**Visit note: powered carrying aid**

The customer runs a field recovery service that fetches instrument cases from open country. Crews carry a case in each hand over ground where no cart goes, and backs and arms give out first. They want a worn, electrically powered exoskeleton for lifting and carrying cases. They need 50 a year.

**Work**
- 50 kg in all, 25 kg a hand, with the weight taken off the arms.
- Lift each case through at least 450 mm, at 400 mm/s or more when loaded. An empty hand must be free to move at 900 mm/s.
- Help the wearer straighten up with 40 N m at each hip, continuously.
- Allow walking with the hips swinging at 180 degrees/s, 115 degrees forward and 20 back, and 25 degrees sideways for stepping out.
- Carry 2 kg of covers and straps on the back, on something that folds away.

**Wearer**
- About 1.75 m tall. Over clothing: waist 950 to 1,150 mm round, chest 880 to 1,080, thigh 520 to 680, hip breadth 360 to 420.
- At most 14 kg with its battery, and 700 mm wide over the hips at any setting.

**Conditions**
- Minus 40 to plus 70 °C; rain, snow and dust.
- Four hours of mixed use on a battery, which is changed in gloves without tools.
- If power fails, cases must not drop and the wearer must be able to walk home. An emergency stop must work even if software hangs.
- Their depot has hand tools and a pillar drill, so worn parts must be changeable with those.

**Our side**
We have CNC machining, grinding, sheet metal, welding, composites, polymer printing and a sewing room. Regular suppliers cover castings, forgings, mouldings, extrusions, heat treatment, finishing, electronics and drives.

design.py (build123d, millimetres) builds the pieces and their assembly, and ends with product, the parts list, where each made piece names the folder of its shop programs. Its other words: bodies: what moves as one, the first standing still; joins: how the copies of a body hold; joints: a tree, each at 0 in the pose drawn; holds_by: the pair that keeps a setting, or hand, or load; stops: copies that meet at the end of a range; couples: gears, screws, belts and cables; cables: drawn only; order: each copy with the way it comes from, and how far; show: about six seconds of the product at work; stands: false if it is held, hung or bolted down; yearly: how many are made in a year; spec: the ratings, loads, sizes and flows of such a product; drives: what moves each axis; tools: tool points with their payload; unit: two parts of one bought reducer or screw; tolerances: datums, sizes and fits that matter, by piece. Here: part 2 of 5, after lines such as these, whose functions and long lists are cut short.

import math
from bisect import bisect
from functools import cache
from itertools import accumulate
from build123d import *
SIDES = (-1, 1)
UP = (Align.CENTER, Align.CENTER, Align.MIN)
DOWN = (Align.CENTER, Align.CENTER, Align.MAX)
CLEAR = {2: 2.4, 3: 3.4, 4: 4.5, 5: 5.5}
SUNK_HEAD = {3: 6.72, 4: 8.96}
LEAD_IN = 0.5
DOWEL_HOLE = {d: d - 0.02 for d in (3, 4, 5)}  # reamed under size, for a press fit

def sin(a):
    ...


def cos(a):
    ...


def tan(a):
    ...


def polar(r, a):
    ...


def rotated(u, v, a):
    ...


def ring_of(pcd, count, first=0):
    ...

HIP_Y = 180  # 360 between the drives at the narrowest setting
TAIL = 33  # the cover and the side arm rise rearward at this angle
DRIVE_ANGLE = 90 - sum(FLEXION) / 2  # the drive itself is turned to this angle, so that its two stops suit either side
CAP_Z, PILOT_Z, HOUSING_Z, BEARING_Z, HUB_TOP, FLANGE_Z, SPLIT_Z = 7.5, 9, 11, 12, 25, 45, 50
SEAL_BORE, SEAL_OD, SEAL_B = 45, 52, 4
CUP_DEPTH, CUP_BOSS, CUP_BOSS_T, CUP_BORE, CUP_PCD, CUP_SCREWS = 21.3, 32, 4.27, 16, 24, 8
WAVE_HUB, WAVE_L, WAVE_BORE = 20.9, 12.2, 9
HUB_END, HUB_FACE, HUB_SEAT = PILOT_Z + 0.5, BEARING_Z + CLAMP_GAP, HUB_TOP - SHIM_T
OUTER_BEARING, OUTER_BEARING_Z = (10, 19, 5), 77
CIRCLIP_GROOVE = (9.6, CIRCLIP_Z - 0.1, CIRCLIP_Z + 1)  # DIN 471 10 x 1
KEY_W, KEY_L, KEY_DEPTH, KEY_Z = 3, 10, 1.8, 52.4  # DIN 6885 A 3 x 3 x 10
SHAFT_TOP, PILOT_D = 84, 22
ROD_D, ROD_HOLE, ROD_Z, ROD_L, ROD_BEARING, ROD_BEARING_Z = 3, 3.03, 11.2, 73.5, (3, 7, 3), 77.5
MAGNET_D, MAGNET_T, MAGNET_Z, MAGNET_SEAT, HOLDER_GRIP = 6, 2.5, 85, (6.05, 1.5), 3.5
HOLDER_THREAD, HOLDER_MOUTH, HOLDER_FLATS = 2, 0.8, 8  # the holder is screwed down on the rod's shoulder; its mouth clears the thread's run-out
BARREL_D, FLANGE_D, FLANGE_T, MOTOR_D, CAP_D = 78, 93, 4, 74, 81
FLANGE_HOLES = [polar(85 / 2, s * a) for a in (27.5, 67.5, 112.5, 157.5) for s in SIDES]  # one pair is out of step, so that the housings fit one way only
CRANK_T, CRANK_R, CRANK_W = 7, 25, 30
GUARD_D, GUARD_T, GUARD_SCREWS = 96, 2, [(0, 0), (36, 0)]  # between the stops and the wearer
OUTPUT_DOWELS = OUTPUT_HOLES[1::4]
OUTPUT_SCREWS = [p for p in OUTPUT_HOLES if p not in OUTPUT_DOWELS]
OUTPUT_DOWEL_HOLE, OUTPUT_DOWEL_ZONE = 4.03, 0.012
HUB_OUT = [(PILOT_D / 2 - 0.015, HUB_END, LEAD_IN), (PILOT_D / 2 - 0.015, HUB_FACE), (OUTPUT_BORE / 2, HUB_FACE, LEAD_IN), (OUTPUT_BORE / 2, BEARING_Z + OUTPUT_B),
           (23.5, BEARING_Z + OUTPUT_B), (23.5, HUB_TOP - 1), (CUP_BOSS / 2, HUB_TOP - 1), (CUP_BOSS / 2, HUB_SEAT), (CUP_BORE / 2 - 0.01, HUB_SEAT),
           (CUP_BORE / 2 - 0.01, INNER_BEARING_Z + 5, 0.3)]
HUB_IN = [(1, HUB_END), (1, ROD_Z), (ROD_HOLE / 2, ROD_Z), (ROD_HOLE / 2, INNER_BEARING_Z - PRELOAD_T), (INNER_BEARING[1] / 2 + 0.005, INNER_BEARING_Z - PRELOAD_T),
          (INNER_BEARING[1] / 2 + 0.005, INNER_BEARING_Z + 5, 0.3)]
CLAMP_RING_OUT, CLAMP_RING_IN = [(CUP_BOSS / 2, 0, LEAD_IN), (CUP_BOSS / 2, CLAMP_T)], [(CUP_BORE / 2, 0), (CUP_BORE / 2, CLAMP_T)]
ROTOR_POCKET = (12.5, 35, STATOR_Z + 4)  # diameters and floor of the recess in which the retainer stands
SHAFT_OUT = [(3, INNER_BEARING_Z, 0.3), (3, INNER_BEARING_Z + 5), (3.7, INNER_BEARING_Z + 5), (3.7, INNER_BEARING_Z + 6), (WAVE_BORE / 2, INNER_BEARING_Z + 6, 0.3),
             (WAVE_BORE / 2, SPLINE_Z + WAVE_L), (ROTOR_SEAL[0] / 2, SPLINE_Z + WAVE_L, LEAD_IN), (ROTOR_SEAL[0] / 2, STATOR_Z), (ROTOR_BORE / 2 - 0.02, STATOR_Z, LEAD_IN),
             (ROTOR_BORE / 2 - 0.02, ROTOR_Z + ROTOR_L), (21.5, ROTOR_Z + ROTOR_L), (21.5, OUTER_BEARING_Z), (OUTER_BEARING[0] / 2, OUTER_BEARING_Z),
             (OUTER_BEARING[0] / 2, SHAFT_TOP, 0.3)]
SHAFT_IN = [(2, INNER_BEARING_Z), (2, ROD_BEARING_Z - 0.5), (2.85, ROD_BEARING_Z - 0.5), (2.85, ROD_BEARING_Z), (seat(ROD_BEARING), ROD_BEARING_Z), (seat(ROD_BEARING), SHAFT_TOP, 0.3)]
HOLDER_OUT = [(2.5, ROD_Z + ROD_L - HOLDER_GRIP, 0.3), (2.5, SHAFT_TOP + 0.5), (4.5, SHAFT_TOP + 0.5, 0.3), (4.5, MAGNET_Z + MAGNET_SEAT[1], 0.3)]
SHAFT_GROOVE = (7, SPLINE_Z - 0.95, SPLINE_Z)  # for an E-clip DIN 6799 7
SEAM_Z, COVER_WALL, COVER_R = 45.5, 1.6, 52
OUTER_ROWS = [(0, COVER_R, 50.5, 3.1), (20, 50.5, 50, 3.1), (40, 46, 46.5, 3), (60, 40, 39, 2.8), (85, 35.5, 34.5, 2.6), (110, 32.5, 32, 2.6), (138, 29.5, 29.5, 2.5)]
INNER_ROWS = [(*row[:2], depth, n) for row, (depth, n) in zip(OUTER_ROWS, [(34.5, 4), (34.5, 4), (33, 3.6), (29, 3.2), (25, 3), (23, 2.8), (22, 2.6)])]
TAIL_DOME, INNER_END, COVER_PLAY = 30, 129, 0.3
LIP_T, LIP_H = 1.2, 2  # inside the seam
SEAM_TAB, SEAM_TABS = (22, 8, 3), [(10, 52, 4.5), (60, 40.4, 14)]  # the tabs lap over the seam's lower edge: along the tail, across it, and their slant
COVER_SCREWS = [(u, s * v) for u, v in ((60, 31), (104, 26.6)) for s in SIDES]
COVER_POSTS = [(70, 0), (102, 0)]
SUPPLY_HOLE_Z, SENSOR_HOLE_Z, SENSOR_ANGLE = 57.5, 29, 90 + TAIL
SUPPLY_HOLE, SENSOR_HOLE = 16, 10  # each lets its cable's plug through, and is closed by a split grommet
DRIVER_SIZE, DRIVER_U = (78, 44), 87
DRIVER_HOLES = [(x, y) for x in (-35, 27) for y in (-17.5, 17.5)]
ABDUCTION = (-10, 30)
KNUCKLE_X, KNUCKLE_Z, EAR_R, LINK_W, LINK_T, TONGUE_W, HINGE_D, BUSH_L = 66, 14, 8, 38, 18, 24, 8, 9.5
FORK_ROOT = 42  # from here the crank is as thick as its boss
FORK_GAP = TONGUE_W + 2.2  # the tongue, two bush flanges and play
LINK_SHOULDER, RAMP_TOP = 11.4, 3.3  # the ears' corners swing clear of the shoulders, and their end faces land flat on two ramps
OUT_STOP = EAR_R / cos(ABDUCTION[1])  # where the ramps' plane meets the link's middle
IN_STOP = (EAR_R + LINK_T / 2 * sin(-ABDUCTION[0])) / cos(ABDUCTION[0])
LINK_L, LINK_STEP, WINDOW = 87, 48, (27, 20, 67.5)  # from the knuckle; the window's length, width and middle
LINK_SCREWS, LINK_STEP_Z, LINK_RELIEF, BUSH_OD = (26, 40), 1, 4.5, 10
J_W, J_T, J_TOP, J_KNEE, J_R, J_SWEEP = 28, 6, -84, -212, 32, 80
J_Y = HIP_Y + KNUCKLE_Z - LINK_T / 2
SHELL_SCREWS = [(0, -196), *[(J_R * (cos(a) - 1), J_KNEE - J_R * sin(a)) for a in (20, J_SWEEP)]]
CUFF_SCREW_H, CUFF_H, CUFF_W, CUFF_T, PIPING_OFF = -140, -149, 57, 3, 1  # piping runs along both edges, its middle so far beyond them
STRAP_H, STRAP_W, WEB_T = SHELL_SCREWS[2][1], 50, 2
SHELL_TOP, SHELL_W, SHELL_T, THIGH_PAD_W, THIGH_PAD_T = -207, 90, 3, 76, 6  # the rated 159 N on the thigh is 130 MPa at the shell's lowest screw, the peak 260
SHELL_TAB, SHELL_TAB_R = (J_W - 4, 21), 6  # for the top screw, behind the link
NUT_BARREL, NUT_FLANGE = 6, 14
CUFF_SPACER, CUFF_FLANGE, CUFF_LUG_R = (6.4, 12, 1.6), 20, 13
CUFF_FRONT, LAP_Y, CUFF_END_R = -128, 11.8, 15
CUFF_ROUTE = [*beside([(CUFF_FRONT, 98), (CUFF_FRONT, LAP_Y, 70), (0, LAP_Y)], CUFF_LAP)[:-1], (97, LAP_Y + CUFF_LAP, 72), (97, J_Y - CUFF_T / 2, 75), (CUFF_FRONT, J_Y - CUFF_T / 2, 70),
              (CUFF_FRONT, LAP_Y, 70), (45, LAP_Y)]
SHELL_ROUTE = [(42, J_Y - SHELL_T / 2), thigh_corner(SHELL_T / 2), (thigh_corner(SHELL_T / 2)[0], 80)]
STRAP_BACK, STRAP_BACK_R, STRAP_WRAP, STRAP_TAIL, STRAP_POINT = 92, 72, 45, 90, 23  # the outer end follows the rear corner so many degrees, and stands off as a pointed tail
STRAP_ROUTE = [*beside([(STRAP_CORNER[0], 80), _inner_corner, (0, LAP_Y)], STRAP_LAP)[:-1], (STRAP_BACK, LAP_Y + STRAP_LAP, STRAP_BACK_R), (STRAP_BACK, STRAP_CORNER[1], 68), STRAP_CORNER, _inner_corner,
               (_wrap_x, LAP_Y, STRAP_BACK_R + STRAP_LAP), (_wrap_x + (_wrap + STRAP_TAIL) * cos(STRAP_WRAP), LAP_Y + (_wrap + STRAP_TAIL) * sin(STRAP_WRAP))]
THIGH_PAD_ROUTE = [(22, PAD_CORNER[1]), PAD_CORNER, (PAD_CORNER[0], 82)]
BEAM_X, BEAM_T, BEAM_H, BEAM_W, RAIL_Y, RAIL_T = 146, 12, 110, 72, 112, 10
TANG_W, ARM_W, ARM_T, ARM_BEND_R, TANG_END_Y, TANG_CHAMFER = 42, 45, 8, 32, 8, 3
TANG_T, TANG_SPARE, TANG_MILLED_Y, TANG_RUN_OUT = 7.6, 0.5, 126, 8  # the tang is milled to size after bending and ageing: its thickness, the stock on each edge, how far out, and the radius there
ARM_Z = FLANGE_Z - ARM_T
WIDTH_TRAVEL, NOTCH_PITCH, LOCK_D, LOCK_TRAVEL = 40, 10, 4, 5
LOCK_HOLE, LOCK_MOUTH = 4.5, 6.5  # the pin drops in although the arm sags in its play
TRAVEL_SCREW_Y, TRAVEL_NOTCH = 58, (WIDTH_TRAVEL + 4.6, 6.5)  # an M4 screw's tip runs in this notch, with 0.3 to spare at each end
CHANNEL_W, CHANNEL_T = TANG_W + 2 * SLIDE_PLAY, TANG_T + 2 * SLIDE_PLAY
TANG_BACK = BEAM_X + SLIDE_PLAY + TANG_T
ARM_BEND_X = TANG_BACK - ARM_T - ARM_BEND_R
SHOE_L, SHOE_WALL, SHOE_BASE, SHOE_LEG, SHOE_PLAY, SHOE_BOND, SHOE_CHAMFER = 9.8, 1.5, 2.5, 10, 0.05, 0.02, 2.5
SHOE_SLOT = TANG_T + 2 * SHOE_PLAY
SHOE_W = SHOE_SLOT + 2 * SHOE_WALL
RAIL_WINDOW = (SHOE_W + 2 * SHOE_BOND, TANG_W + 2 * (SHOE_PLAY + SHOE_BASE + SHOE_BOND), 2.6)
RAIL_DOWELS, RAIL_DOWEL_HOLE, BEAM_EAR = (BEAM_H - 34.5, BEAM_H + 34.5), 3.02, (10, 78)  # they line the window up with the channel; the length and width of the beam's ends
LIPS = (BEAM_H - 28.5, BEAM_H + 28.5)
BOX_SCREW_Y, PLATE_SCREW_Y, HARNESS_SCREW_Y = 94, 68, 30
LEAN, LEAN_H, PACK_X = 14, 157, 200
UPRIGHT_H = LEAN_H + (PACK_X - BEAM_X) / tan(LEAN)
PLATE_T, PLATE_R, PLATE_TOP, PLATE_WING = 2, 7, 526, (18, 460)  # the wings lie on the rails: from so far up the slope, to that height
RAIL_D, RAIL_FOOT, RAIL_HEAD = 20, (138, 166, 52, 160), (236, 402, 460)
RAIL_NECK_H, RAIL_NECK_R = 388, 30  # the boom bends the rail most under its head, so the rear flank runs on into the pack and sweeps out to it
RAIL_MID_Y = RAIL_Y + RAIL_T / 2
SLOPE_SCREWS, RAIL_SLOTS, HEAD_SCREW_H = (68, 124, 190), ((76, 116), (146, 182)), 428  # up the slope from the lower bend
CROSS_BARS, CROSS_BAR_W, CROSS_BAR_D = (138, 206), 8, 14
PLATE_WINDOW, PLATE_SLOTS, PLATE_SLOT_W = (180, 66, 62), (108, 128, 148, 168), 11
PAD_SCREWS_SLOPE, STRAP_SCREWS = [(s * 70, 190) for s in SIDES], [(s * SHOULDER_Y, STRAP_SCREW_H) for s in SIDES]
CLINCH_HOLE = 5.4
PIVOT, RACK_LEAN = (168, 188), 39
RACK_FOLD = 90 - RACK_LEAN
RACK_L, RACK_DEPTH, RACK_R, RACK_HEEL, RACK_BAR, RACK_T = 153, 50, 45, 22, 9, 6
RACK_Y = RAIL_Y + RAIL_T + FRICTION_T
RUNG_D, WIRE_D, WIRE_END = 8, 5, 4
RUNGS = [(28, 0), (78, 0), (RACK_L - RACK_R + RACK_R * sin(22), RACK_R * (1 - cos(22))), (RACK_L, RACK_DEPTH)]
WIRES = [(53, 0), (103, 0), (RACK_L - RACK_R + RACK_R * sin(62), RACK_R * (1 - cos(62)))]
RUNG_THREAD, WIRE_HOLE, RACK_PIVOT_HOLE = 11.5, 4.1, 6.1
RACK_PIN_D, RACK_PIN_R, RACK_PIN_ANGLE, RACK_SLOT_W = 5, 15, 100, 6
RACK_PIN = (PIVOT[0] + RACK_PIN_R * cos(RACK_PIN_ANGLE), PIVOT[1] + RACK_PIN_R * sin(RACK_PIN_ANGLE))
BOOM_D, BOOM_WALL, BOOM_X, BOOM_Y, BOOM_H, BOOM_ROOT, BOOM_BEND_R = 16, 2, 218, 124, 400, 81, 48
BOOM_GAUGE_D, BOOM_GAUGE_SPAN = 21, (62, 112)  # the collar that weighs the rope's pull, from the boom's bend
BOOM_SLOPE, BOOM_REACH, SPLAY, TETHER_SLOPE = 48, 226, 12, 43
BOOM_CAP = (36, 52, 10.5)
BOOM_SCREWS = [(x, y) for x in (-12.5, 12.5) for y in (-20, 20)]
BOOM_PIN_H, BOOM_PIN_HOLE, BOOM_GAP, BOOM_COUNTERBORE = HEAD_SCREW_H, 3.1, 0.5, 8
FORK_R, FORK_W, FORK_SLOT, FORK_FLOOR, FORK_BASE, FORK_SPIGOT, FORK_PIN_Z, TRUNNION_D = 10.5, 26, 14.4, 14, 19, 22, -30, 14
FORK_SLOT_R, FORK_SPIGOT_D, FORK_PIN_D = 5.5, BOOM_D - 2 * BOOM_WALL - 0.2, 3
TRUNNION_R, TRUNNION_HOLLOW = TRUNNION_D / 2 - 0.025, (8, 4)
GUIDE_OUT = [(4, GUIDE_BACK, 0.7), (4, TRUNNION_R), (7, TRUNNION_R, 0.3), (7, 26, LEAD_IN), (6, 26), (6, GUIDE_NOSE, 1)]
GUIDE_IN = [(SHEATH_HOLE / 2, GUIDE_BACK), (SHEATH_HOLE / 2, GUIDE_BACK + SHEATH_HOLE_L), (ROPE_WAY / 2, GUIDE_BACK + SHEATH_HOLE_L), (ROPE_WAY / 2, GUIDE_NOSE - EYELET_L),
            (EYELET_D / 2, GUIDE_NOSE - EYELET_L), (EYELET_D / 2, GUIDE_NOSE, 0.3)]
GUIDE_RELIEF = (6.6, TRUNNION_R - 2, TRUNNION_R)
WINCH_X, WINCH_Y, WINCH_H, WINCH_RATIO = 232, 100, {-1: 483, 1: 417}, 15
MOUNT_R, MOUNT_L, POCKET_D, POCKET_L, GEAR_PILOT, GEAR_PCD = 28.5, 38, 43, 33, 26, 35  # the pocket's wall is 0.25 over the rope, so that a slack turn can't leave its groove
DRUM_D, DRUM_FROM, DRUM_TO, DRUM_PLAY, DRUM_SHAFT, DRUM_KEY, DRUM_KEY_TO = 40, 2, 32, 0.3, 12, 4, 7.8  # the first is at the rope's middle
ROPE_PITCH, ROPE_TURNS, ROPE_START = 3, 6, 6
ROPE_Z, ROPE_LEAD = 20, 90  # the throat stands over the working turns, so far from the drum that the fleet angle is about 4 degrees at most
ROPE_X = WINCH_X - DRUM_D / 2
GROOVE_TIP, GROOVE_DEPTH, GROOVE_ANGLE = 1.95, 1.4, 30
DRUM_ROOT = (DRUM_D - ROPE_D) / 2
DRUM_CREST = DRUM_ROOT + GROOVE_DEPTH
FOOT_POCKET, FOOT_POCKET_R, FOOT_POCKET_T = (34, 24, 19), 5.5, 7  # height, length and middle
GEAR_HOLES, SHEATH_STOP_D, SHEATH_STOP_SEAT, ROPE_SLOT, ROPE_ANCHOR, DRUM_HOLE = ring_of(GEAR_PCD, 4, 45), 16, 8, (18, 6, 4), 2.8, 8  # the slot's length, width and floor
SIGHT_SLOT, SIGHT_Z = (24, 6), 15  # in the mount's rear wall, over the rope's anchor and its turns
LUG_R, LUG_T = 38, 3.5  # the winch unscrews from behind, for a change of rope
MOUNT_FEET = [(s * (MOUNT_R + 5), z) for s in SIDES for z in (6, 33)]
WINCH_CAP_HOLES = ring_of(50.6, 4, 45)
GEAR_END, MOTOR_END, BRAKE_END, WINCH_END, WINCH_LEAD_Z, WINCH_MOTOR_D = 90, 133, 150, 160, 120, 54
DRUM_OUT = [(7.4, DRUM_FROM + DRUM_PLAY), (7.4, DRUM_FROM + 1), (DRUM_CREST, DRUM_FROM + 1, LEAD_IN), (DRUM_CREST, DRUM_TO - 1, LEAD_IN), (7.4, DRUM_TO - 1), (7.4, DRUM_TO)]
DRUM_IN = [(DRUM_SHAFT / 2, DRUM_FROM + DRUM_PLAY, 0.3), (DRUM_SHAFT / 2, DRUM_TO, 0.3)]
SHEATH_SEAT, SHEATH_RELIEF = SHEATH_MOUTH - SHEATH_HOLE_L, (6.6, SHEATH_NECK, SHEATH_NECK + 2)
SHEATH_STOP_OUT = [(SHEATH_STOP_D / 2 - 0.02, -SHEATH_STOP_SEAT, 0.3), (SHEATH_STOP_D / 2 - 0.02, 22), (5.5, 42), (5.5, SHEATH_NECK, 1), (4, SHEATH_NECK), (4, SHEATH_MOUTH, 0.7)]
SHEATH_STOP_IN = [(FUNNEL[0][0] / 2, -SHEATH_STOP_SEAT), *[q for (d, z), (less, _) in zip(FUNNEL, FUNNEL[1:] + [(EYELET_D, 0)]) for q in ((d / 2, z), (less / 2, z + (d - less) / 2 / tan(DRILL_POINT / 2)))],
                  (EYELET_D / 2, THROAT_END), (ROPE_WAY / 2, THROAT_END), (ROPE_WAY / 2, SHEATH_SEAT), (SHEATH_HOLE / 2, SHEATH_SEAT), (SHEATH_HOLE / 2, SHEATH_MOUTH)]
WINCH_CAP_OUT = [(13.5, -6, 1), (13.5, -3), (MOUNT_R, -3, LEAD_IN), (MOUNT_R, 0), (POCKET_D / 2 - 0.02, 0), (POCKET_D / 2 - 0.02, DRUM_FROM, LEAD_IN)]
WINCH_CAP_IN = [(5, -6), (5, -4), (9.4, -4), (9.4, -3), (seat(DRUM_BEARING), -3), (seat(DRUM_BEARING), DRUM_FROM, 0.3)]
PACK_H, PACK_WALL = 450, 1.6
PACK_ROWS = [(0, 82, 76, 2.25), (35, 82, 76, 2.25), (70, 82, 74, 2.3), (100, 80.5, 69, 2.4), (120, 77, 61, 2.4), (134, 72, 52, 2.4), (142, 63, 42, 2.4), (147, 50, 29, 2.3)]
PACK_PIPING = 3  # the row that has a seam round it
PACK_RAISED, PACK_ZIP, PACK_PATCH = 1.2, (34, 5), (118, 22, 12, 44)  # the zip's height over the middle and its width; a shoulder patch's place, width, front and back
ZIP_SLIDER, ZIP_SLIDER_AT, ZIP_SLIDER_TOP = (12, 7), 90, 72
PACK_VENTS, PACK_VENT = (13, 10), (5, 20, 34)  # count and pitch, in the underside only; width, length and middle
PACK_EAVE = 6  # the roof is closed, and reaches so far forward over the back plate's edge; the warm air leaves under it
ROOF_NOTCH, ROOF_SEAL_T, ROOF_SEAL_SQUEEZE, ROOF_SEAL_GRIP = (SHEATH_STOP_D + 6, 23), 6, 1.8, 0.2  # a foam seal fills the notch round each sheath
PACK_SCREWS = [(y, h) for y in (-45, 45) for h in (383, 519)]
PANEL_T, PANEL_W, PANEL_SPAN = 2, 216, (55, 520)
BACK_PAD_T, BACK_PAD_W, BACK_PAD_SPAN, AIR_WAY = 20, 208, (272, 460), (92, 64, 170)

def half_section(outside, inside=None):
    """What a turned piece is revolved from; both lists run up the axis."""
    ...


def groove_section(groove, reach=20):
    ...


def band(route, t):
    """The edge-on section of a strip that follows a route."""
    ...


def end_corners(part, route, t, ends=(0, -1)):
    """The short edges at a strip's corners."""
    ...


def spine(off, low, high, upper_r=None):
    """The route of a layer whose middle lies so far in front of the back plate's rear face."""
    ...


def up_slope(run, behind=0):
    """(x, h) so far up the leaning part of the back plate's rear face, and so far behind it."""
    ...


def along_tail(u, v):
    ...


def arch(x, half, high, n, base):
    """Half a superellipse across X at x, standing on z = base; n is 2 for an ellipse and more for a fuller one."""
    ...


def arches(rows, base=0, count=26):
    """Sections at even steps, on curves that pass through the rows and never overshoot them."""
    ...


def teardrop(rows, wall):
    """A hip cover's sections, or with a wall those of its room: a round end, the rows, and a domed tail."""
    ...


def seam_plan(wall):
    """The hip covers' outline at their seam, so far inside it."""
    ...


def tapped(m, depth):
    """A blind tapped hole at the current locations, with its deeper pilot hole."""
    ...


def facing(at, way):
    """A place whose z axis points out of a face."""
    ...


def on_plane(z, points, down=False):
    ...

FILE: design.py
def make_output_hub():
    with BuildPart() as p:
        revolve(half_section(HUB_OUT, HUB_IN), Axis.Z)
        with Locations(on_plane(HUB_SEAT, ring_of(CUP_PCD, CUP_SCREWS))):
            tapped(3, 6.5)
        with Locations(on_plane(HUB_FACE, OUTPUT_SCREWS, down=True)):
            tapped(4, 9)
        with Locations(on_plane(HUB_FACE, OUTPUT_DOWELS, down=True)):
            Hole(DOWEL_HOLE[4] / 2, 8)
    return p.part


def make_clamp_ring():
    with BuildPart() as p:
        revolve(half_section(CLAMP_RING_OUT, CLAMP_RING_IN), Axis.Z)
        with PolarLocations(CUP_PCD / 2, CUP_SCREWS):
            Hole(CLEAR[3] / 2)
    return p.part


def make_rotor_shaft():
    with BuildPart() as p:
        revolve(half_section(SHAFT_OUT, SHAFT_IN), Axis.Z)
        for groove in (SHAFT_GROOVE, CIRCLIP_GROOVE):
            revolve(groove_section(groove, 2), Axis.Z, mode=Mode.SUBTRACT)
        with BuildSketch(Plane.XZ.offset(KEY_DEPTH - WAVE_BORE / 2)):
            with Locations((0, KEY_Z)):
                SlotOverall(KEY_L, KEY_W, rotation=90)
        extrude(amount=-KEY_W, mode=Mode.SUBTRACT)
        with BuildSketch(Plane.XY.offset(ROTOR_POCKET[2])):
            Circle(ROTOR_POCKET[1] / 2)
            Circle(ROTOR_POCKET[0] / 2, mode=Mode.SUBTRACT)
        extrude(amount=OUTER_BEARING_Z - ROTOR_POCKET[2], mode=Mode.SUBTRACT)
    return p.part


def make_encoder_rod():
    with BuildPart() as p:
        revolve(half_section([(ROD_D / 2, 0), (ROD_D / 2, ROD_L - HOLDER_GRIP), (HOLDER_THREAD / 2, ROD_L - HOLDER_GRIP), (HOLDER_THREAD / 2, ROD_L, 0.2)]), Axis.Z)
    return p.part


def make_magnet_holder():
    with BuildPart() as p:
        revolve(half_section(HOLDER_OUT), Axis.Z)
        Box(HOLDER_FLATS, 20, 400, mode=Mode.INTERSECT)  # flats for thin pliers
        with Locations(on_plane(HOLDER_OUT[0][1], [(0, 0)], down=True)):
            Hole(HOLDER_THREAD / 2)
            Hole(CLEAR[2] / 2, HOLDER_MOUTH)
        with Locations((0, 0, HOLDER_OUT[-1][1])):
            Hole(MAGNET_SEAT[0] / 2, MAGNET_SEAT[1])
    return p.part


def make_hip_guard():
    with BuildPart() as p:
        revolve(half_section([(GUARD_D / 2, -GUARD_T, 1), (GUARD_D / 2, 0)]), Axis.Z)
        with Locations(on_plane(-GUARD_T, GUARD_SCREWS, down=True)):
            CounterSinkHole(CLEAR[3] / 2, SUNK_HEAD[3] / 2, counter_sink_angle=90)
    return p.part


def cover_bosses(play=0):
    with BuildSketch(mode=Mode.PRIVATE) as bosses:
        with Locations([(u, v + math.copysign(8, v)) for u, v in COVER_SCREWS]):
            SlotCenterToCenter(16, 8.4 + 2 * play, rotation=90)
    return bosses.sketch


def tab_seats(s):
    """Places on one edge of the seam, facing outward, with x along it."""
    return [Plane((u, s * v, 0), x_dir=(cos(a), -s * sin(a), 0), z_dir=(sin(a), s * cos(a), 0)).location for u, v, a in SEAM_TABS]


def make_outer_cover():
    with BuildPart() as room:
        loft(teardrop(OUTER_ROWS, COVER_WALL))
        extrude(cover_bosses(), 50, both=True, mode=Mode.SUBTRACT)
        with Locations((INNER_END - COVER_WALL, 0, COVER_WALL)):
            Box(100, 100, 10, align=(Align.MIN, Align.CENTER, Align.MAX), mode=Mode.SUBTRACT)  # a floor closes the tail, where the side arm bends away
    with BuildPart() as p:
        loft(teardrop(OUTER_ROWS, 0))
        add(room.part, mode=Mode.SUBTRACT)
        with Locations(on_plane(0, COVER_SCREWS, down=True)):
            Hole(2, 6)  # for heat-set inserts
        with Locations(facing((OUTER_ROWS[-1][0] + TAIL_DOME, 0, SUPPLY_HOLE_Z - SEAM_Z), (1, 0, 0))):
            Hole(SUPPLY_HOLE / 2, 14)
    return p.part


def make_inner_cover():
    floor, wall_u, lip = SEAM_Z - ARM_Z, INNER_END - COVER_WALL, COVER_WALL + COVER_PLAY
    with BuildPart() as room:
        loft(teardrop(INNER_ROWS, COVER_WALL))
        with Locations((wall_u, 0, 0)):
            Box(100, 100, 100, align=(Align.MIN, Align.CENTER, Align.CENTER), mode=Mode.SUBTRACT)  # end wall
        extrude(cover_bosses(), 50, both=True, mode=Mode.SUBTRACT)
        with Locations(on_plane(floor, COVER_POSTS)):
            Cylinder(4.5, 50, align=UP, mode=Mode.SUBTRACT)
    with BuildPart() as rim:
        extrude(seam_plan(lip), LIP_H, dir=(0, 0, -1))
        extrude(cover_bosses(COVER_PLAY), -LIP_H, mode=Mode.SUBTRACT)
        extrude(seam_plan(COVER_WALL / 2), LIP_H, dir=(0, 0, 1))
        extrude(seam_plan(lip + LIP_T), LIP_H, both=True, mode=Mode.SUBTRACT)
        split(bisect_by=Plane.YZ.offset(wall_u - COVER_PLAY), keep=Keep.BOTTOM)
    with BuildPart() as p:
        loft(teardrop(INNER_ROWS, 0))
        add(room.part, mode=Mode.SUBTRACT)
        split(bisect_by=Plane.YZ.offset(INNER_END), keep=Keep.BOTTOM)
        add(rim.part)
        for s in SIDES:
            with Locations(tab_seats(s)):
                Box(SEAM_TAB[0], SEAM_TAB[1] / 2, COVER_WALL, align=(Align.CENTER, Align.MAX if s > 0 else Align.MIN, Align.MAX))
        with Locations((INNER_END, 0, 0)):
            Box(2 * COVER_WALL + 1, ARM_W + 2 * COVER_PLAY, floor + 1, align=UP, mode=Mode.SUBTRACT)  # the side arm's way out
        with Locations((0, 0, 20)):
            Cylinder(BARREL_D / 2 + COVER_PLAY, 30, align=UP, mode=Mode.SUBTRACT)
        for points, seat in ((COVER_SCREWS, 4), (COVER_POSTS, floor + 3)):
            with Locations(on_plane(seat, points)):
                Hole(CLEAR[3] / 2, seat + 1)
                Cylinder(3.1, 50, align=UP, mode=Mode.SUBTRACT)
        with Locations([facing((*polar(COVER_R + 1, s * SENSOR_ANGLE), SEAM_Z - SENSOR_HOLE_Z), (*polar(1, s * SENSOR_ANGLE), 0)) for s in SIDES]):
            Hole(SENSOR_HOLE / 2, 7)  # below for the sensor cable, above for the vent
    return p.part


def make_seam_tab():
    with BuildPart() as p:
        with BuildSketch():
            RectangleRounded(*SEAM_TAB[:2], 1.5)
        extrude(amount=SEAM_TAB[2])
    return p.part


# ======== Thigh
def make_crank():
    end = KNUCKLE_X + EAR_R
    with BuildPart() as p:
        with BuildSketch() as plan:
            Circle(CRANK_R)
            Polygon((0, -CRANK_W / 2), (40, -CRANK_W / 2), (50, -LINK_W / 2), (end, -LINK_W / 2), (end, LINK_W / 2), (50, LINK_W / 2), (40, CRANK_W / 2), (0, CRANK_W / 2), align=None)
            fillet(plan.vertices().filter_by(lambda v: 10 < v.X < 60), 8)
        extrude(amount=CRANK_T)
        Cylinder(SEAL_BORE / 2, BEARING_Z, align=UP)
        chamfer(p.edges().group_by(Axis.Z)[-1], LEAD_IN)
        with BuildSketch():
            add(plan.sketch)
            split(bisect_by=Plane.YZ.offset(FORK_ROOT))
        extrude(amount=BEARING_Z)
        with BuildSketch(Plane.XZ) as ear:
            with Locations((KNUCKLE_X, 0)):
                Rectangle(2 * EAR_R, KNUCKLE_Z + EAR_R, align=(Align.CENTER, Align.MIN))
            fillet(ear.vertices().group_by(Axis.Y)[-1].sort_by(Axis.X)[0], EAR_R)
        extrude(amount=LINK_W / 2, both=True)
        with BuildSketch():
            with Locations((end, 0)):
                RectangleRounded(2 * (2 * EAR_R + 3), FORK_GAP, 3.5)
        extrude(amount=KNUCKLE_Z + EAR_R, mode=Mode.SUBTRACT)
        with Locations(facing((KNUCKLE_X, 0, KNUCKLE_Z), (0, 1, 0))):
            Hole(HINGE_D / 2)
        with Locations((0, 0, BEARING_Z)):
            Hole(PILOT_D / 2, BEARING_Z - PILOT_Z)
        with Locations(on_plane(0, OUTPUT_SCREWS, down=True)):
            CounterSinkHole(CLEAR[4] / 2, SUNK_HEAD[4] / 2, counter_sink_angle=90)
        with Locations(OUTPUT_DOWELS):
            Hole(OUTPUT_DOWEL_HOLE / 2)
        with Locations(GUARD_SCREWS):
            Hole(1.5)
    return p.part


def make_upper_link():
    """Its origin is on the abduction axis; its shoulders' inner edges are the inward stop, and their ramps the outward one."""
    half, groove, slope = LINK_T / 2, J_T - LINK_T / 2, tan(ABDUCTION[1])
    with BuildPart() as p:
        with BuildSketch(Plane.XZ):
            Polygon((IN_STOP, -half), (LINK_L, -half), (LINK_L, LINK_STEP_Z), (LINK_STEP, LINK_STEP_Z), (LINK_STEP, half), (LINK_SHOULDER, half), (LINK_SHOULDER, RAMP_TOP),
                    (OUT_STOP + RAMP_TOP * slope, RAMP_TOP), (IN_STOP, (IN_STOP - OUT_STOP) / slope), align=None)
        extrude(amount=LINK_W / 2, both=True)
        with BuildSketch(Plane.XZ):
            Circle(half)
            Rectangle(LINK_SHOULDER + 1, LINK_T, align=(Align.MIN, Align.CENTER))
        extrude(amount=TONGUE_W / 2, both=True)
        with Locations([(IN_STOP, s * (TONGUE_W / 2 + 0.8)) for s in SIDES]):
            Hole(LINK_RELIEF / 2)  # corner reliefs
        with BuildSketch(Plane.XY.offset(-half)):
            with Locations((LINK_L, 0)):
                RectangleRounded(2 * (LINK_L + KNUCKLE_X + J_TOP + 2), J_W + 0.3, 3.5)
        extrude(amount=J_T, mode=Mode.SUBTRACT)
        with BuildSketch():
            with Locations((WINDOW[2], 0)):
                RectangleRounded(*WINDOW[:2], 3.5)
        extrude(amount=half, both=True, mode=Mode.SUBTRACT)
        with Locations(facing((0, 0, 0), (0, 1, 0))):
            Hole(BUSH_OD / 2)
        with Locations(on_plane(groove, [(x, 0) for x in LINK_SCREWS], down=True)):
            tapped(5, 7.5)
    return p.part


def make_lower_link():
    with BuildPart() as p:
        with BuildSketch() as plan:
            with Locations((0, J_TOP)):
                Rectangle(J_W, J_TOP - J_KNEE, align=(Align.CENTER, Align.MAX))
            fillet(plan.vertices().group_by(Axis.Y)[-1], 4)
            SlotArc(Edge.make_three_point_arc((0, J_KNEE), *SHELL_SCREWS[1:]), J_W)
        extrude(amount=J_T)
        with Locations([(0, -KNUCKLE_X - x) for x in LINK_SCREWS]):
            Hole(CLEAR[5] / 2)
        with Locations((0, CUFF_SCREW_H), *SHELL_SCREWS):
            Hole(CLEAR[4] / 2)
    return p.part


HINGE_PIN_OUT = [(6, -2, LEAD_IN), (6, 0), (HINGE_D / 2 - 0.015, 0), (HINGE_D / 2 - 0.015, LINK_W + 3, LEAD_IN)]
HINGE_PIN_GROOVE = (6, LINK_W + 0.05, LINK_W + 0.8)  # for an E-clip DIN 6799 6


def make_hinge_pin():
    with BuildPart() as p:
        revolve(half_section(HINGE_PIN_OUT), Axis.Z)
        revolve(groove_section(HINGE_PIN_GROOVE, 2), Axis.Z, mode=Mode.SUBTRACT)
    return p.part


def through_thigh(points, middle):
    """Places on the outside of the right thigh, for a band whose middle is at that height."""
    return [facing((x, J_Y, h - middle), (0, 1, 0)) for x, h in points]


def make_thigh_shell_right():
    middle = SHELL_TOP - SHELL_W / 2
    with BuildPart() as p:
        extrude(band(SHELL_ROUTE, SHELL_T), SHELL_W / 2, both=True)
        fillet(end_corners(p.part, SHELL_ROUTE, SHELL_T), 18)
        with BuildSketch(Plane.XZ.offset(-J_Y)) as tab:
            Rectangle(SHELL_TAB[0] + 3 * SHELL_TAB_R, SHELL_W)
            with Locations((0, SHELL_W / 2)):
                Rectangle(*SHELL_TAB, align=(Align.CENTER, Align.MIN))
            fillet(tab.vertices().filter_by(lambda v: abs(v.X) < J_W / 2), SHELL_TAB_R)
        extrude(amount=SHELL_T)
        with Locations(through_thigh(SHELL_SCREWS, middle)):
            Hole(NUT_BARREL / 2 + 0.1, SHELL_T)
    return p.part


def make_thigh_shell_left():
    with BuildPart() as p:
        add(mirror(make_thigh_shell_right(), Plane.XZ, mode=Mode.PRIVATE))
    return p.part


def both_ways(points, middle):
    """Holes for either leg: the left band is the right one turned over."""
    return sorted({(x, round(middle + s * (h - middle), 6)) for x, h in points for s in SIDES})


def make_upper_cuff():
    """Both cuffs close on the inside of the thigh."""
    with BuildPart() as p:
        extrude(band(CUFF_ROUTE, CUFF_T), CUFF_W / 2, both=True)
        fillet(end_corners(p.part, CUFF_ROUTE, CUFF_T, [-1]), CUFF_END_R)
        with Locations(through_thigh(both_ways([(0, CUFF_SCREW_H)], CUFF_H), CUFF_H)):
            Hole(NUT_BARREL / 2 + 0.1, CUFF_T)
    return p.part


def make_lower_cuff():
    with BuildPart() as p:
        extrude(band(STRAP_ROUTE, WEB_T), STRAP_W / 2, both=True)
        chamfer(end_corners(p.part, STRAP_ROUTE, WEB_T, [-1]), STRAP_POINT)
        with BuildSketch(Plane.XZ.offset(SHELL_T - J_Y)):
            with Locations([(x, h - STRAP_H) for x, h in both_ways(SHELL_SCREWS[1:2], STRAP_H)]):
                Circle(CUFF_LUG_R)
        extrude(amount=WEB_T)
        with Locations(through_thigh(both_ways(SHELL_SCREWS[1:], STRAP_H), STRAP_H)):
            Hole(CUFF_SPACER[1] / 2 + 0.1, SHELL_T + WEB_T)
    return p.part


def make_thigh_pad():
    with BuildPart() as p:
        extrude(band(THIGH_PAD_ROUTE, THIGH_PAD_T), THIGH_PAD_W / 2, both=True)
        fillet(end_corners(p.part, THIGH_PAD_ROUTE, THIGH_PAD_T), 12)
        with Locations(through_thigh(both_ways(SHELL_SCREWS[1:], STRAP_H), STRAP_H)):
            Hole(CUFF_FLANGE / 2 + 0.4, 20)
    return p.part


# ======== Waist and back frame: sketched in (x, h), with z toward the wearer's left
ARM_SPAN = [(s * ARM_W / 2 + ARM_BEND_X * sin(TAIL)) / cos(TAIL) for s in SIDES]  # the arm's edges where its bend begins
ARM_ROUTE = [(-FLANGE_D / 2, ARM_Z + ARM_T / 2), (TANG_BACK - ARM_T / 2, ARM_Z + ARM_T / 2, ARM_BEND_R + ARM_T / 2), (TANG_BACK - ARM_T / 2, TANG_END_Y - HIP_Y)]


@cache
def bent_side_arm():
    """The left arm before its tang is milled and its small holes are drilled."""
    bend_z, tang = ARM_Z - ARM_BEND_R, [BEAM_H + s * (TANG_W / 2 + TANG_SPARE) for s in SIDES]
    with BuildPart() as climb:  # the edges go on climbing round the bend
        for f in (k / 8 for k in range(-1, 10)):
            low, high = (a + (b - a) * f for a, b in zip(ARM_SPAN, tang))
            with BuildSketch(Plane((ARM_BEND_X, 0, bend_z), x_dir=(sin(90 * f), 0, cos(90 * f)), z_dir=(-cos(90 * f), 0, sin(90 * f)))):
                with Locations((ARM_BEND_R + ARM_T / 2, (low + high) / 2)):
                    Rectangle(ARM_T + 4, high - low)
        loft()
    with BuildPart() as p:
        with BuildSketch(Plane.XZ):
            with Locations((ARM_BEND_X, bend_z)):
                Circle(ARM_BEND_R + ARM_T)
                Circle(ARM_BEND_R, mode=Mode.SUBTRACT)
                Rectangle(50, 50, align=Align.MIN, mode=Mode.INTERSECT)
        extrude(amount=-2 * BEAM_H)
        add(climb.part, mode=Mode.INTERSECT)
        with BuildSketch(Plane.XY.offset(ARM_Z)):
            Circle(FLANGE_D / 2)
            Polygon(along_tail(25, -32), along_tail(62, -ARM_W / 2), *[(ARM_BEND_X, h) for h in ARM_SPAN], along_tail(62, ARM_W / 2), along_tail(25, 32), align=None)
            Circle(BARREL_D / 2 + 0.2, mode=Mode.SUBTRACT)
            with Locations(along_tail(sum(u for u, _ in COVER_POSTS) / 2, 0)):
                Circle(10, mode=Mode.SUBTRACT)
        extrude(amount=ARM_T)
        with BuildSketch(Plane.ZY.offset(-TANG_BACK)) as strip:
            with Locations((bend_z, BEAM_H)):
                Rectangle(bend_z + HIP_Y - TANG_END_Y, TANG_W + 2 * TANG_SPARE, align=(Align.MAX, Align.CENTER))
            chamfer(strip.vertices().group_by(Axis.X)[0], TANG_CHAMFER)
            with Locations((TRAVEL_SCREW_Y - WIDTH_TRAVEL / 2 - HIP_Y, BEAM_H - TANG_W / 2)):
                RectangleRounded(TRAVEL_NOTCH[0], 2 * TRAVEL_NOTCH[1], 1.5, mode=Mode.SUBTRACT)
        extrude(amount=ARM_T)
    return p.part

@cache
def make_side_arm_left():
    with BuildPart() as p:
        add(bent_side_arm())
        with BuildSketch(Plane.ZY.offset(-TANG_BACK)):
            with Locations([(-HIP_Y, BEAM_H + s * (TANG_W / 2 + TANG_RUN_OUT)) for s in SIDES]):
                SlotCenterToCenter(2 * TANG_MILLED_Y, 2 * TANG_RUN_OUT)
        extrude(amount=ARM_T, mode=Mode.SUBTRACT)
        with Locations((TANG_BACK - TANG_T, BEAM_H, -HIP_Y)):
            Box(ARM_T, 2 * TANG_W, 2 * TANG_MILLED_Y, align=(Align.MAX, Align.CENTER, Align.CENTER), mode=Mode.SUBTRACT)
        with Locations([facing((TANG_BACK, BEAM_H, RAIL_MID_Y - HIP_Y - k), (1, 0, 0)) for k in range(0, WIDTH_TRAVEL + 1, NOTCH_PITCH)]):
            CounterSinkHole(LOCK_HOLE / 2, LOCK_MOUTH / 2, CHANNEL_T, counter_sink_angle=90)
        with Locations([rotated(*q, DRIVE_ANGLE) for q in FLANGE_HOLES] + [along_tail(*q) for q in COVER_POSTS + [(DRIVER_U + x, y) for x, y in DRIVER_HOLES]]):
            Hole(1.5)
    return p.part


def make_side_arm_right():
    with BuildPart() as p:
        add(mirror(make_side_arm_left(), Plane.XY, mode=Mode.PRIVATE))
    return p.part


def make_slide_shoe():
    """x along the tang, y across it, z from the tang's edge toward its middle."""
    with BuildPart() as p:
        with Locations((0, 0, -SHOE_BASE)):
            Box(SHOE_L, SHOE_W, SHOE_BASE + SHOE_LEG, align=UP)
        chamfer(p.edges().filter_by(Axis.X).group_by(Axis.Z)[0], SHOE_CHAMFER)
        Box(SHOE_L, SHOE_SLOT, SHOE_LEG, align=UP, mode=Mode.SUBTRACT)
        chamfer(p.edges().filter_by(Axis.Z).sort_by_distance((0, 0, SHOE_LEG / 2))[:4], LEAD_IN)
    return p.part


TRAVEL_SCREWS = [facing((s * TRAVEL_SCREW_Y, -BEAM_W / 2, CHANNEL_T / 2), (0, -1, 0)) for s in SIDES]


def make_waist_beam():
    """x across the wearer, y up, z rearward from its front face."""
    lips = [h - BEAM_H for h in LIPS]
    with BuildPart() as p:
        with BuildSketch():
            Rectangle(2 * RAIL_Y, BEAM_EAR[1])
            with Locations([(0, s * (BEAM_W / 2 + 10)) for s in SIDES]):
                RectangleRounded(2 * (RAIL_Y - BEAM_EAR[0]), 20, 6.5, mode=Mode.SUBTRACT)
        extrude(amount=BEAM_T)
        Box(2 * RAIL_Y, CHANNEL_W, CHANNEL_T, align=UP, mode=Mode.SUBTRACT)
        with BuildSketch():
            with Locations([(s * 33, 0) for s in SIDES]):
                RectangleRounded(56, 32, 8)
            with Locations([(s * 86, 0) for s in SIDES]):
                RectangleRounded(32, 24, 8)
        extrude(amount=BEAM_T, mode=Mode.SUBTRACT)
        with Locations([(s * x, y) for s in SIDES for x in (BOX_SCREW_Y, PLATE_SCREW_Y, HARNESS_SCREW_Y) for y in lips]):
            Hole(2)
        with Locations(TRAVEL_SCREWS):
            Hole(2, (BEAM_W - CHANNEL_W) / 2)
        with Locations([facing((s * RAIL_Y, y, BEAM_T / 2), (s, 0, 0)) for s in SIDES for y in lips]):
            tapped(5, 11.5)
        with Locations([facing((s * RAIL_Y, h - BEAM_H, BEAM_T / 2), (s, 0, 0)) for s in SIDES for h in RAIL_DOWELS]):
            Hole(RAIL_DOWEL_HOLE / 2, 8)
    return p.part


CROSS_BAR_SCREWS = [up_slope(run, CROSS_BAR_D / 2) for run in CROSS_BARS]


def make_cross_bar():
    """x across the wearer, y square to the back plate."""
    with BuildPart() as p:
        Box(2 * RAIL_Y, CROSS_BAR_D, CROSS_BAR_W)
        with Locations([facing((s * RAIL_Y, 0, 0), (s, 0, 0)) for s in SIDES]):
            tapped(4, 11)
    return p.part


@cache
def make_rail_left():
    front, back, foot, top = RAIL_FOOT
    rear, chin, head = RAIL_HEAD
    deep = RAIL_D / cos(LEAN)
    neck = (BEAM_X + deep + (RAIL_NECK_H - LEAN_H) * tan(LEAN), RAIL_NECK_H)
    with BuildPart() as p:
        with BuildSketch() as side:
            Polygon((front, foot), (190, foot), (190, foot + 7), (back, foot + 10), (back, LEAN_H + (back - BEAM_X - deep) / tan(LEAN)), neck, (rear, chin),
                    (rear, head), (PACK_X, head), (PACK_X, UPRIGHT_H), (BEAM_X + (top - LEAN_H) * tan(LEAN), top), (front, top), align=None)
            with Locations(PIVOT):
                Circle(9)
            fillet(side.vertices().sort_by_distance((*neck, 0))[1:], 3.2)
            fillet(side.vertices().sort_by_distance((*neck, 0))[0], RAIL_NECK_R)
            with Locations((BEAM_X + CHANNEL_T / 2, BEAM_H)):
                RectangleRounded(*RAIL_WINDOW, mode=Mode.SUBTRACT)
            for a, b in RAIL_SLOTS:
                with Locations(up_slope((a + b) / 2, RAIL_D / 2)):
                    SlotOverall(b - a, 9, rotation=90 - LEAN, mode=Mode.SUBTRACT)
            with Locations((BEAM_X + 4, foot + 13)):
                Circle(7, mode=Mode.SUBTRACT)
        extrude(amount=RAIL_T)
        with Locations(Location((BOOM_X, BOOM_H, BOOM_Y - RAIL_Y), (-90, 0, 0))):
            Cylinder(BOOM_D / 2, 100, align=UP, mode=Mode.SUBTRACT)
            Sphere(BOOM_D / 2, mode=Mode.SUBTRACT)
        with Locations([(BEAM_X + BEAM_T / 2, h) for h in LIPS]):
            Hole(CLEAR[5] / 2)
        with Locations(on_plane(RAIL_T, CROSS_BAR_SCREWS)):
            CounterSinkHole(CLEAR[4] / 2, SUNK_HEAD[4] / 2, counter_sink_angle=90)
        with Locations(PIVOT):
            Hole(RACK_PIVOT_HOLE / 2)
        with Locations(RACK_PIN):
            Hole(DOWEL_HOLE[RACK_PIN_D] / 2)
        with Locations([(BOOM_X + x, BOOM_PIN_H + y) for x, y in BOOM_SCREWS]):
            Hole(2)
        with Locations((BOOM_X, BOOM_PIN_H), *[(BEAM_X + BEAM_T / 2, h) for h in RAIL_DOWELS]):
            Hole(DOWEL_HOLE[3] / 2)
        with Locations(facing((back, BEAM_H, RAIL_T / 2), (1, 0, 0))):
            Hole(3, back - BEAM_X - CHANNEL_T)
        with Locations([facing((*up_slope(run), RAIL_T / 2), (-cos(LEAN), sin(LEAN), 0)) for run in SLOPE_SCREWS] + [facing((PACK_X, HEAD_SCREW_H, RAIL_T / 2), (-1, 0, 0))]):
            tapped(4, 9.6)
    return p.part


def make_rail_right():
    with BuildPart() as p:
        add(mirror(make_rail_left(), Plane.XY, mode=Mode.PRIVATE))
    return p.part


def on_back(upright=(), leaning=(), off=0):
    """Places on a layer in front of the back plate's rear face, facing forward: (y, h) on the upright parts, (y, run) on the slope."""
    return ([facing(((BEAM_X if h < LEAN_H else PACK_X) - off, h, -y), (-1, 0, 0)) for y, h in upright]
            + [facing((*up_slope(run, -off), -y), (-cos(LEAN), sin(LEAN), 0)) for y, run in leaning])


SLOPE = Plane((*up_slope(0), 0), x_dir=(0, 0, -1), z_dir=(cos(LEAN), -sin(LEAN), 0))  # x across, y up the slope
PLATE_ROUTE = spine(PLATE_T / 2, BEAM_H - BEAM_W / 2, PLATE_TOP)
PANEL_ROUTE = spine(PLATE_T + PANEL_T / 2, *PANEL_SPAN)
BACK_PAD_ROUTE = spine(PLATE_T + PANEL_T + BACK_PAD_T / 2, *BACK_PAD_SPAN, upper_r=40)
BEAM_PLATE_SCREWS = [(s * PLATE_SCREW_Y, h) for s in SIDES for h in LIPS]
BELT_SCREWS = [(s * HARNESS_SCREW_Y, h) for s in SIDES for h in LIPS]
WINCH_FEET = [(s * (WINCH_Y - z), WINCH_H[s] + y) for s in SIDES for y, z in MOUNT_FEET]
RAIL_SCREWS_TOP, RAIL_SCREWS_SLOPE = [(s * RAIL_MID_Y, HEAD_SCREW_H) for s in SIDES], [(s * RAIL_MID_Y, run) for s in SIDES for run in SLOPE_SCREWS]


def make_back_plate():
    with BuildPart() as p:
        extrude(band(PLATE_ROUTE, PLATE_T), RAIL_Y - 0.5, both=True)
        fillet(end_corners(p.part, PLATE_ROUTE, PLATE_T, [-1]), 12)
        extrude(band(spine(PLATE_T / 2, up_slope(PLATE_WING[0])[1], PLATE_WING[1]), PLATE_T), RAIL_Y + RAIL_T, both=True)
        with BuildSketch(SLOPE):
            with Locations((0, PLATE_WINDOW[2])):
                RectangleRounded(*PLATE_WINDOW[:2], 10)
            with Locations([(0, run) for run in PLATE_SLOTS]):
                SlotOverall(PLATE_WINDOW[0], PLATE_SLOT_W)
            with Locations((0, PAD_SCREWS_SLOPE[0][1])):
                RectangleRounded(116, 16, 6)
        extrude(amount=-PLATE_T, mode=Mode.SUBTRACT)
        with BuildSketch(Plane.ZY.offset(-PACK_X)):
            with Locations((0, PACK_H + 20)):
                RectangleRounded(110, 60, 12)  # for lightness
        extrude(amount=PLATE_T, mode=Mode.SUBTRACT)
        with Locations(on_back(BEAM_PLATE_SCREWS + BELT_SCREWS + RAIL_SCREWS_TOP, RAIL_SCREWS_SLOPE, PLATE_T)):
            Hole(CLEAR[4] / 2, PLATE_T)
        with Locations(on_back(PACK_SCREWS, off=PLATE_T)):
            Hole(CLEAR[3] / 2, PLATE_T)
        with Locations(on_back(STRAP_SCREWS + WINCH_FEET, PAD_SCREWS_SLOPE, PLATE_T)):
            Hole(CLINCH_HOLE / 2, PLATE_T)
    return p.part


# ======== Rack
def make_rack_side():
    with BuildPart() as p:
        with BuildSketch() as middle:
            Polygon((0, 0), (RACK_L, 0), (RACK_L, RACK_DEPTH), (RACK_HEEL, RACK_DEPTH), align=None)
            fillet(middle.vertices().group_by(Axis.X)[-1].sort_by(Axis.Y)[0], RACK_R)
            window = offset(middle.sketch, -RACK_BAR / 2, mode=Mode.PRIVATE)
            offset(amount=RACK_BAR / 2)
            add(window, mode=Mode.SUBTRACT)
            with Locations((2, 7)):
                Circle(16)
            with Locations(RUNGS):
                Circle(RUNG_D / 2 + 2)
            first, short = RACK_PIN_ANGLE - RACK_FOLD, math.degrees((RACK_SLOT_W - RACK_PIN_D) / 2 / RACK_PIN_R)
            SlotArc(Edge.make_three_point_arc(*(polar(RACK_PIN_R, first + a) for a in (short, RACK_FOLD / 2, RACK_FOLD - short))), RACK_SLOT_W, mode=Mode.SUBTRACT)  # its ends are the stops
        extrude(amount=RACK_T)
        Hole(RACK_PIVOT_HOLE / 2)
        with Locations(RUNGS):
            Hole(CLEAR[4] / 2)
        with Locations(WIRES):
            Hole(WIRE_HOLE / 2)
    return p.part


RUNG_OUT = [(RUNG_D / 2, -RACK_Y, LEAD_IN), (RUNG_D / 2, RACK_Y, LEAD_IN)]
WIRE_OUT = [(WIRE_END / 2, -RACK_Y - 5, 0.3), (WIRE_END / 2, -RACK_Y), (WIRE_D / 2, -RACK_Y), (WIRE_D / 2, RACK_Y), (WIRE_END / 2, RACK_Y), (WIRE_END / 2, RACK_Y + 5, 0.3)]


def make_rung():
    with BuildPart() as p:
        revolve(half_section(RUNG_OUT), Axis.Z)
        with Locations([facing((0, 0, s * RACK_Y), (0, 0, s)) for s in SIDES]):
            tapped(4, RUNG_THREAD)
    return p.part


def make_thin_rung():
    with BuildPart() as p:
        revolve(half_section(WIRE_OUT), Axis.Z)
    return p.part


# ======== Booms
BOOM_TUBE = BOOM_REACH - FORK_BASE
BOOM_ROUTE = [(0, 0), (0, BOOM_ROOT, BOOM_BEND_R), (BOOM_TUBE * cos(BOOM_SLOPE), BOOM_ROOT + BOOM_TUBE * sin(BOOM_SLOPE))]
BOOM_TIP = Pos(BOOM_REACH * cos(BOOM_SLOPE), 0, BOOM_ROOT + BOOM_REACH * sin(BOOM_SLOPE))
FORK_PLACE = BOOM_TIP * Rot(0, 90 - BOOM_SLOPE, 0)
TETHER_PLACE = BOOM_TIP * Rot(0, 90 + TETHER_SLOPE, 0)
BOOM_GAUGE_PLACE = FORK_PLACE * Pos(0, 0, BOOM_GAUGE_SPAN[0] - BOOM_REACH)


def make_boom():
    with BuildPart() as p:
        with BuildLine(Plane.XZ):
            FilletPolyline([q[:2] for q in BOOM_ROUTE], radius=BOOM_BEND_R)
        with BuildSketch():
            Circle(BOOM_D / 2)
            Circle(BOOM_D / 2 - BOOM_WALL, mode=Mode.SUBTRACT)
        sweep()
        with Locations([facing((*polar(BOOM_D / 2, s * (90 + SPLAY)), BOOM_PIN_H - BOOM_H), (*polar(1, s * (90 + SPLAY)), 0)) for s in SIDES]):
            Hole(BOOM_PIN_HOLE / 2, BOOM_D / 4)  # one for each side of the wearer
        with Locations(FORK_PLACE * facing((0, 0, FORK_PIN_Z), (0, 1, 0))):
            Hole(FORK_PIN_D / 2)
    return p.part


def make_boom_cap():
    length, high, thick = BOOM_CAP
    with BuildPart() as p:
        with BuildSketch():
            RectangleRounded(length, high, 4)
            with Locations([(s * length / 2, 0) for s in SIDES]):
                RectangleRounded(14, 27, 5.5, mode=Mode.SUBTRACT)
        extrude(amount=thick)
        with Locations((0, 0, -BOOM_GAP)):
            Cylinder(BOOM_D / 2, high, rotation=(90, 0, 0), mode=Mode.SUBTRACT)
        with Locations(on_plane(thick, BOOM_SCREWS)):
            CounterBoreHole(CLEAR[4] / 2, BOOM_COUNTERBORE / 2, 4)
    return p.part


def make_tip_fork():
    with BuildPart() as p:
        with BuildSketch(Plane.XZ):
            Circle(FORK_R)
            Rectangle(2 * FORK_R, FORK_BASE, align=(Align.CENTER, Align.MAX))
        extrude(amount=FORK_W / 2, both=True)
        with BuildSketch(Plane.YZ):
            with Locations((0, -FORK_FLOOR)):
                RectangleRounded(FORK_SLOT, 40, FORK_SLOT_R, align=(Align.CENTER, Align.MIN))
        extrude(amount=FORK_R, both=True, mode=Mode.SUBTRACT)
        with Locations((0, 0, -FORK_BASE)):
            Cylinder(FORK_SPIGOT_D / 2, FORK_SPIGOT, align=DOWN)
        chamfer(p.edges().group_by(Axis.Z)[0], LEAD_IN)
        with Locations(facing((0, 0, 0), (0, 1, 0))):
            Hole(TRUNNION_D / 2)
        with Locations(facing((0, 0, FORK_PIN_Z), (0, 1, 0))):
            Hole(FORK_PIN_D / 2)
    return p.part


TRUNNION_OUT = [(TRUNNION_R, -FORK_W / 2, LEAD_IN), (TRUNNION_R, FORK_W / 2, LEAD_IN)]


def make_trunnion():
    with BuildPart() as p:
        revolve(half_section(TRUNNION_OUT), Axis.Z)
        with Locations(facing((0, 0, 0), (0, 1, 0))):
            Hole(4)  # M8 x 1
        with Locations([facing((0, 0, s * FORK_W / 2), (0, 0, s)) for s in SIDES]):
            Hole(TRUNNION_HOLLOW[0] / 2, TRUNNION_HOLLOW[1])
    return p.part


def make_rope_guide():
    with BuildPart() as p:
        revolve(half_section(GUIDE_OUT, GUIDE_IN), Axis.Z)
        revolve(groove_section(GUIDE_RELIEF, 1), Axis.Z, mode=Mode.SUBTRACT)
    return p.part


# ======== Winches
ROPE_EXIT = {s: facing((-DRUM_D / 2, s * MOUNT_R, ROPE_Z), (0, s, 0)) for s in SIDES}


def make_winch_mount():
    foot = WINCH_X - PACK_X
    with BuildPart() as p:
        with BuildSketch():
            Circle(MOUNT_R)
            Rectangle(foot, 2 * MOUNT_R, align=(Align.MAX, Align.CENTER))
            with Locations((-foot, 0)):
                Rectangle(LUG_T, 2 * LUG_R, align=(Align.MIN, Align.CENTER))
        extrude(amount=MOUNT_L)
        with Locations(Rot(180, 0, 0)):
            CounterBoreHole(GEAR_PILOT / 2, POCKET_D / 2, POCKET_L)
        with BuildSketch(Plane.YZ.offset(-foot)):
            with Locations((0, FOOT_POCKET[2])):
                RectangleRounded(*FOOT_POCKET[:2], FOOT_POCKET_R)
        extrude(amount=FOOT_POCKET_T, mode=Mode.SUBTRACT)
        with Locations(on_plane(POCKET_L, GEAR_HOLES, down=True)):
            CounterSinkHole(CLEAR[3] / 2, SUNK_HEAD[3] / 2, MOUNT_L - POCKET_L, counter_sink_angle=90)
        with Locations(on_plane(0, WINCH_CAP_HOLES, down=True)):
            tapped(3, 6)
        with Locations([facing((-foot, y, z), (-1, 0, 0)) for y, z in MOUNT_FEET]):
            Hole(CLEAR[4] / 2, LUG_T)
        with Locations(*ROPE_EXIT.values()):  # the rope leaves by the upper one; the other drains
            Hole(SHEATH_STOP_D / 2, SHEATH_STOP_SEAT)
        for s in SIDES:
            with BuildSketch(Plane.XZ.offset(-s * ROPE_SLOT[2])):
                with Locations((-DRUM_D / 2, ROPE_Z)):
                    SlotOverall(*ROPE_SLOT[:2], rotation=90)
            extrude(amount=-s * MOUNT_R, mode=Mode.SUBTRACT)
        with BuildSketch(Plane.YZ):
            with Locations((0, SIGHT_Z)):
                SlotOverall(*SIGHT_SLOT, rotation=90)
        extrude(amount=MOUNT_R, mode=Mode.SUBTRACT)
    return p.part


def make_winch_cap():
    with BuildPart() as p:
        revolve(half_section(WINCH_CAP_OUT, WINCH_CAP_IN), Axis.Z)
        with Locations(WINCH_CAP_HOLES):
            Hole(CLEAR[3] / 2)
    return p.part


def wound(section, first, count):
    """Turns of a section (drawn about z = 0) on a right-handed helix that passes the rope's anchor."""
    with BuildPart(mode=Mode.PRIVATE) as lap:
        sweep(section, Edge.make_helix(ROPE_PITCH, ROPE_PITCH, DRUM_ROOT), is_frenet=True)
    return [Pos(0, 0, ROPE_START + k * ROPE_PITCH) * Rot(0, 0, 180) * lap.part for k in range(first, first + count)]


@cache
def make_drum_left():
    top = GROOVE_DEPTH + 0.2
    half = GROOVE_TIP / 2 + top * tan(GROOVE_ANGLE / 2)
    groove = half_section([(DRUM_ROOT + top, -half), (DRUM_ROOT + top, half)], [(DRUM_ROOT, -GROOVE_TIP / 2), (DRUM_ROOT, GROOVE_TIP / 2)])
    with BuildPart() as p:
        revolve(half_section(DRUM_OUT, DRUM_IN), Axis.Z)
        for lap in wound(groove, -2, ROPE_TURNS + 5):
            add(lap, mode=Mode.SUBTRACT)
        Box(DRUM_KEY_TO, DRUM_KEY, 100, align=(Align.MIN, Align.CENTER, Align.CENTER), mode=Mode.SUBTRACT)
        with PolarLocations(12.5, 5, 180):
            Hole(DRUM_HOLE / 2)
        with Locations(facing((-DRUM_CREST, 0, ROPE_START), (-1, 0, 0))):
            Hole(ROPE_ANCHOR / 2, 6)  # the rope's knot lies in the hole behind this one
    return p.part


def make_drum_right():
    with BuildPart() as p:
        add(mirror(make_drum_left(), Plane.XZ, mode=Mode.PRIVATE))
    return p.part


def make_sheath_stop():
    with BuildPart() as p:
        revolve(half_section(SHEATH_STOP_OUT, SHEATH_STOP_IN), Axis.Z)
        revolve(groove_section(SHEATH_RELIEF, 1), Axis.Z, mode=Mode.SUBTRACT)
    return p.part


def make_pack_cover():
    """x across the wearer, y up, z rearward from the back plate."""
    def rows(wall):
        half = [(y * (1 - wall / PACK_ROWS[-1][0]), high - wall, deep - wall, n) for y, high, deep, n in PACK_ROWS]
        return arches([(-y, *rest) for y, *rest in half[:0:-1]] + half, -0.5 * bool(wall))

    bosses = [(y, h - PACK_H) for y, h in PACK_SCREWS]
    with BuildPart() as room:
        loft(rows(PACK_WALL))
        with BuildSketch(Plane.XY.offset(-1)):
            with Locations([(x, y + math.copysign(15, y)) for x, y in bosses]):
                SlotCenterToCenter(30, 9, rotation=90)
        extrude(amount=10, mode=Mode.SUBTRACT)
    y, high, deep, n = PACK_ROWS[PACK_PIPING]
    with BuildPart() as raised:  # the zip between the two seams, and a patch on each shoulder
        with Locations((0, PACK_ZIP[0], 40)):
            Box(2 * y, PACK_ZIP[1], 50, align=UP)
        with Locations([(s * PACK_PATCH[0], 40, PACK_PATCH[2]) for s in SIDES]):
            Box(PACK_PATCH[1], 50, PACK_PATCH[3] - PACK_PATCH[2], align=(Align.CENTER, Align.MIN, Align.MIN))
        loft(rows(-PACK_RAISED), mode=Mode.INTERSECT)
    with BuildPart() as p:
        loft(rows(0))
        add(raised.part)
        with BuildSketch():
            with Locations((ZIP_SLIDER_AT, PACK_ZIP[0])):
                RectangleRounded(*ZIP_SLIDER, 2)
        extrude(amount=ZIP_SLIDER_TOP)
        for s in SIDES:
            extrude(arch(s * y, high + 1.5, deep + 1.5, n, 0), 1.5, both=True)
        add(room.part, mode=Mode.SUBTRACT)
        with BuildSketch():
            add(p.faces().filter_by(Plane.XY).group_by(Axis.Z)[0])
            with Locations((0, PLATE_TOP - PACK_H + 2)):
                Rectangle(2 * y, 10, align=(Align.CENTER, Align.MIN), mode=Mode.INTERSECT)
        extrude(amount=PACK_EAVE, dir=(0, 0, -1))
        with Locations(on_plane(0, bosses, down=True)):
            Hole(2, 6)  # for heat-set inserts
        with BuildSketch(Plane.XZ):
            with Locations((0, PACK_VENT[2])):
                with GridLocations(PACK_VENTS[1], 0, PACK_VENTS[0], 1):
                    SlotOverall(PACK_VENT[1], PACK_VENT[0], rotation=90)
        extrude(amount=90, mode=Mode.SUBTRACT)
        notches = ((RAIL_MID_Y, -1, RAIL_T + 2, RAIL_D + 3), (WINCH_Y - WINCH_LEAD_Z, -1, 10, 18), (WINCH_Y - ROPE_Z, 1, *ROOF_NOTCH))
        for x, way, wide, deep in [(0, -1, 7, 13), *[(s * x, *rest) for s in SIDES for x, *rest in notches]]:
            with BuildSketch(Plane.XZ.offset(-way * 60)):  # notches for rails, cables and sheaths
                with Locations((x, 0)):
                    RectangleRounded(wide, 2 * deep, 1)
            extrude(amount=-way * 30, mode=Mode.SUBTRACT)
    return p.part


def roof_seal(*holes):
    """x runs rearward from the back plate; it is slit from the front, to go round what passes it."""
    wide, deep = ROOF_NOTCH
    with BuildPart() as p:
        with BuildSketch():
            with Locations((-PACK_EAVE, 0)):
                RectangleRounded(PACK_EAVE + deep + ROOF_SEAL_SQUEEZE, wide + 2 * ROOF_SEAL_SQUEEZE, 2, align=(Align.MIN, Align.CENTER))
                Rectangle(PACK_EAVE + ROPE_X - PACK_X, 0.3, align=(Align.MIN, Align.CENTER), mode=Mode.SUBTRACT)
            for x, d in holes:
                with Locations((x - PACK_X, 0)):
                    Circle(d / 2 - ROOF_SEAL_GRIP, mode=Mode.SUBTRACT)
        extrude(amount=ROOF_SEAL_T)
    return p.part
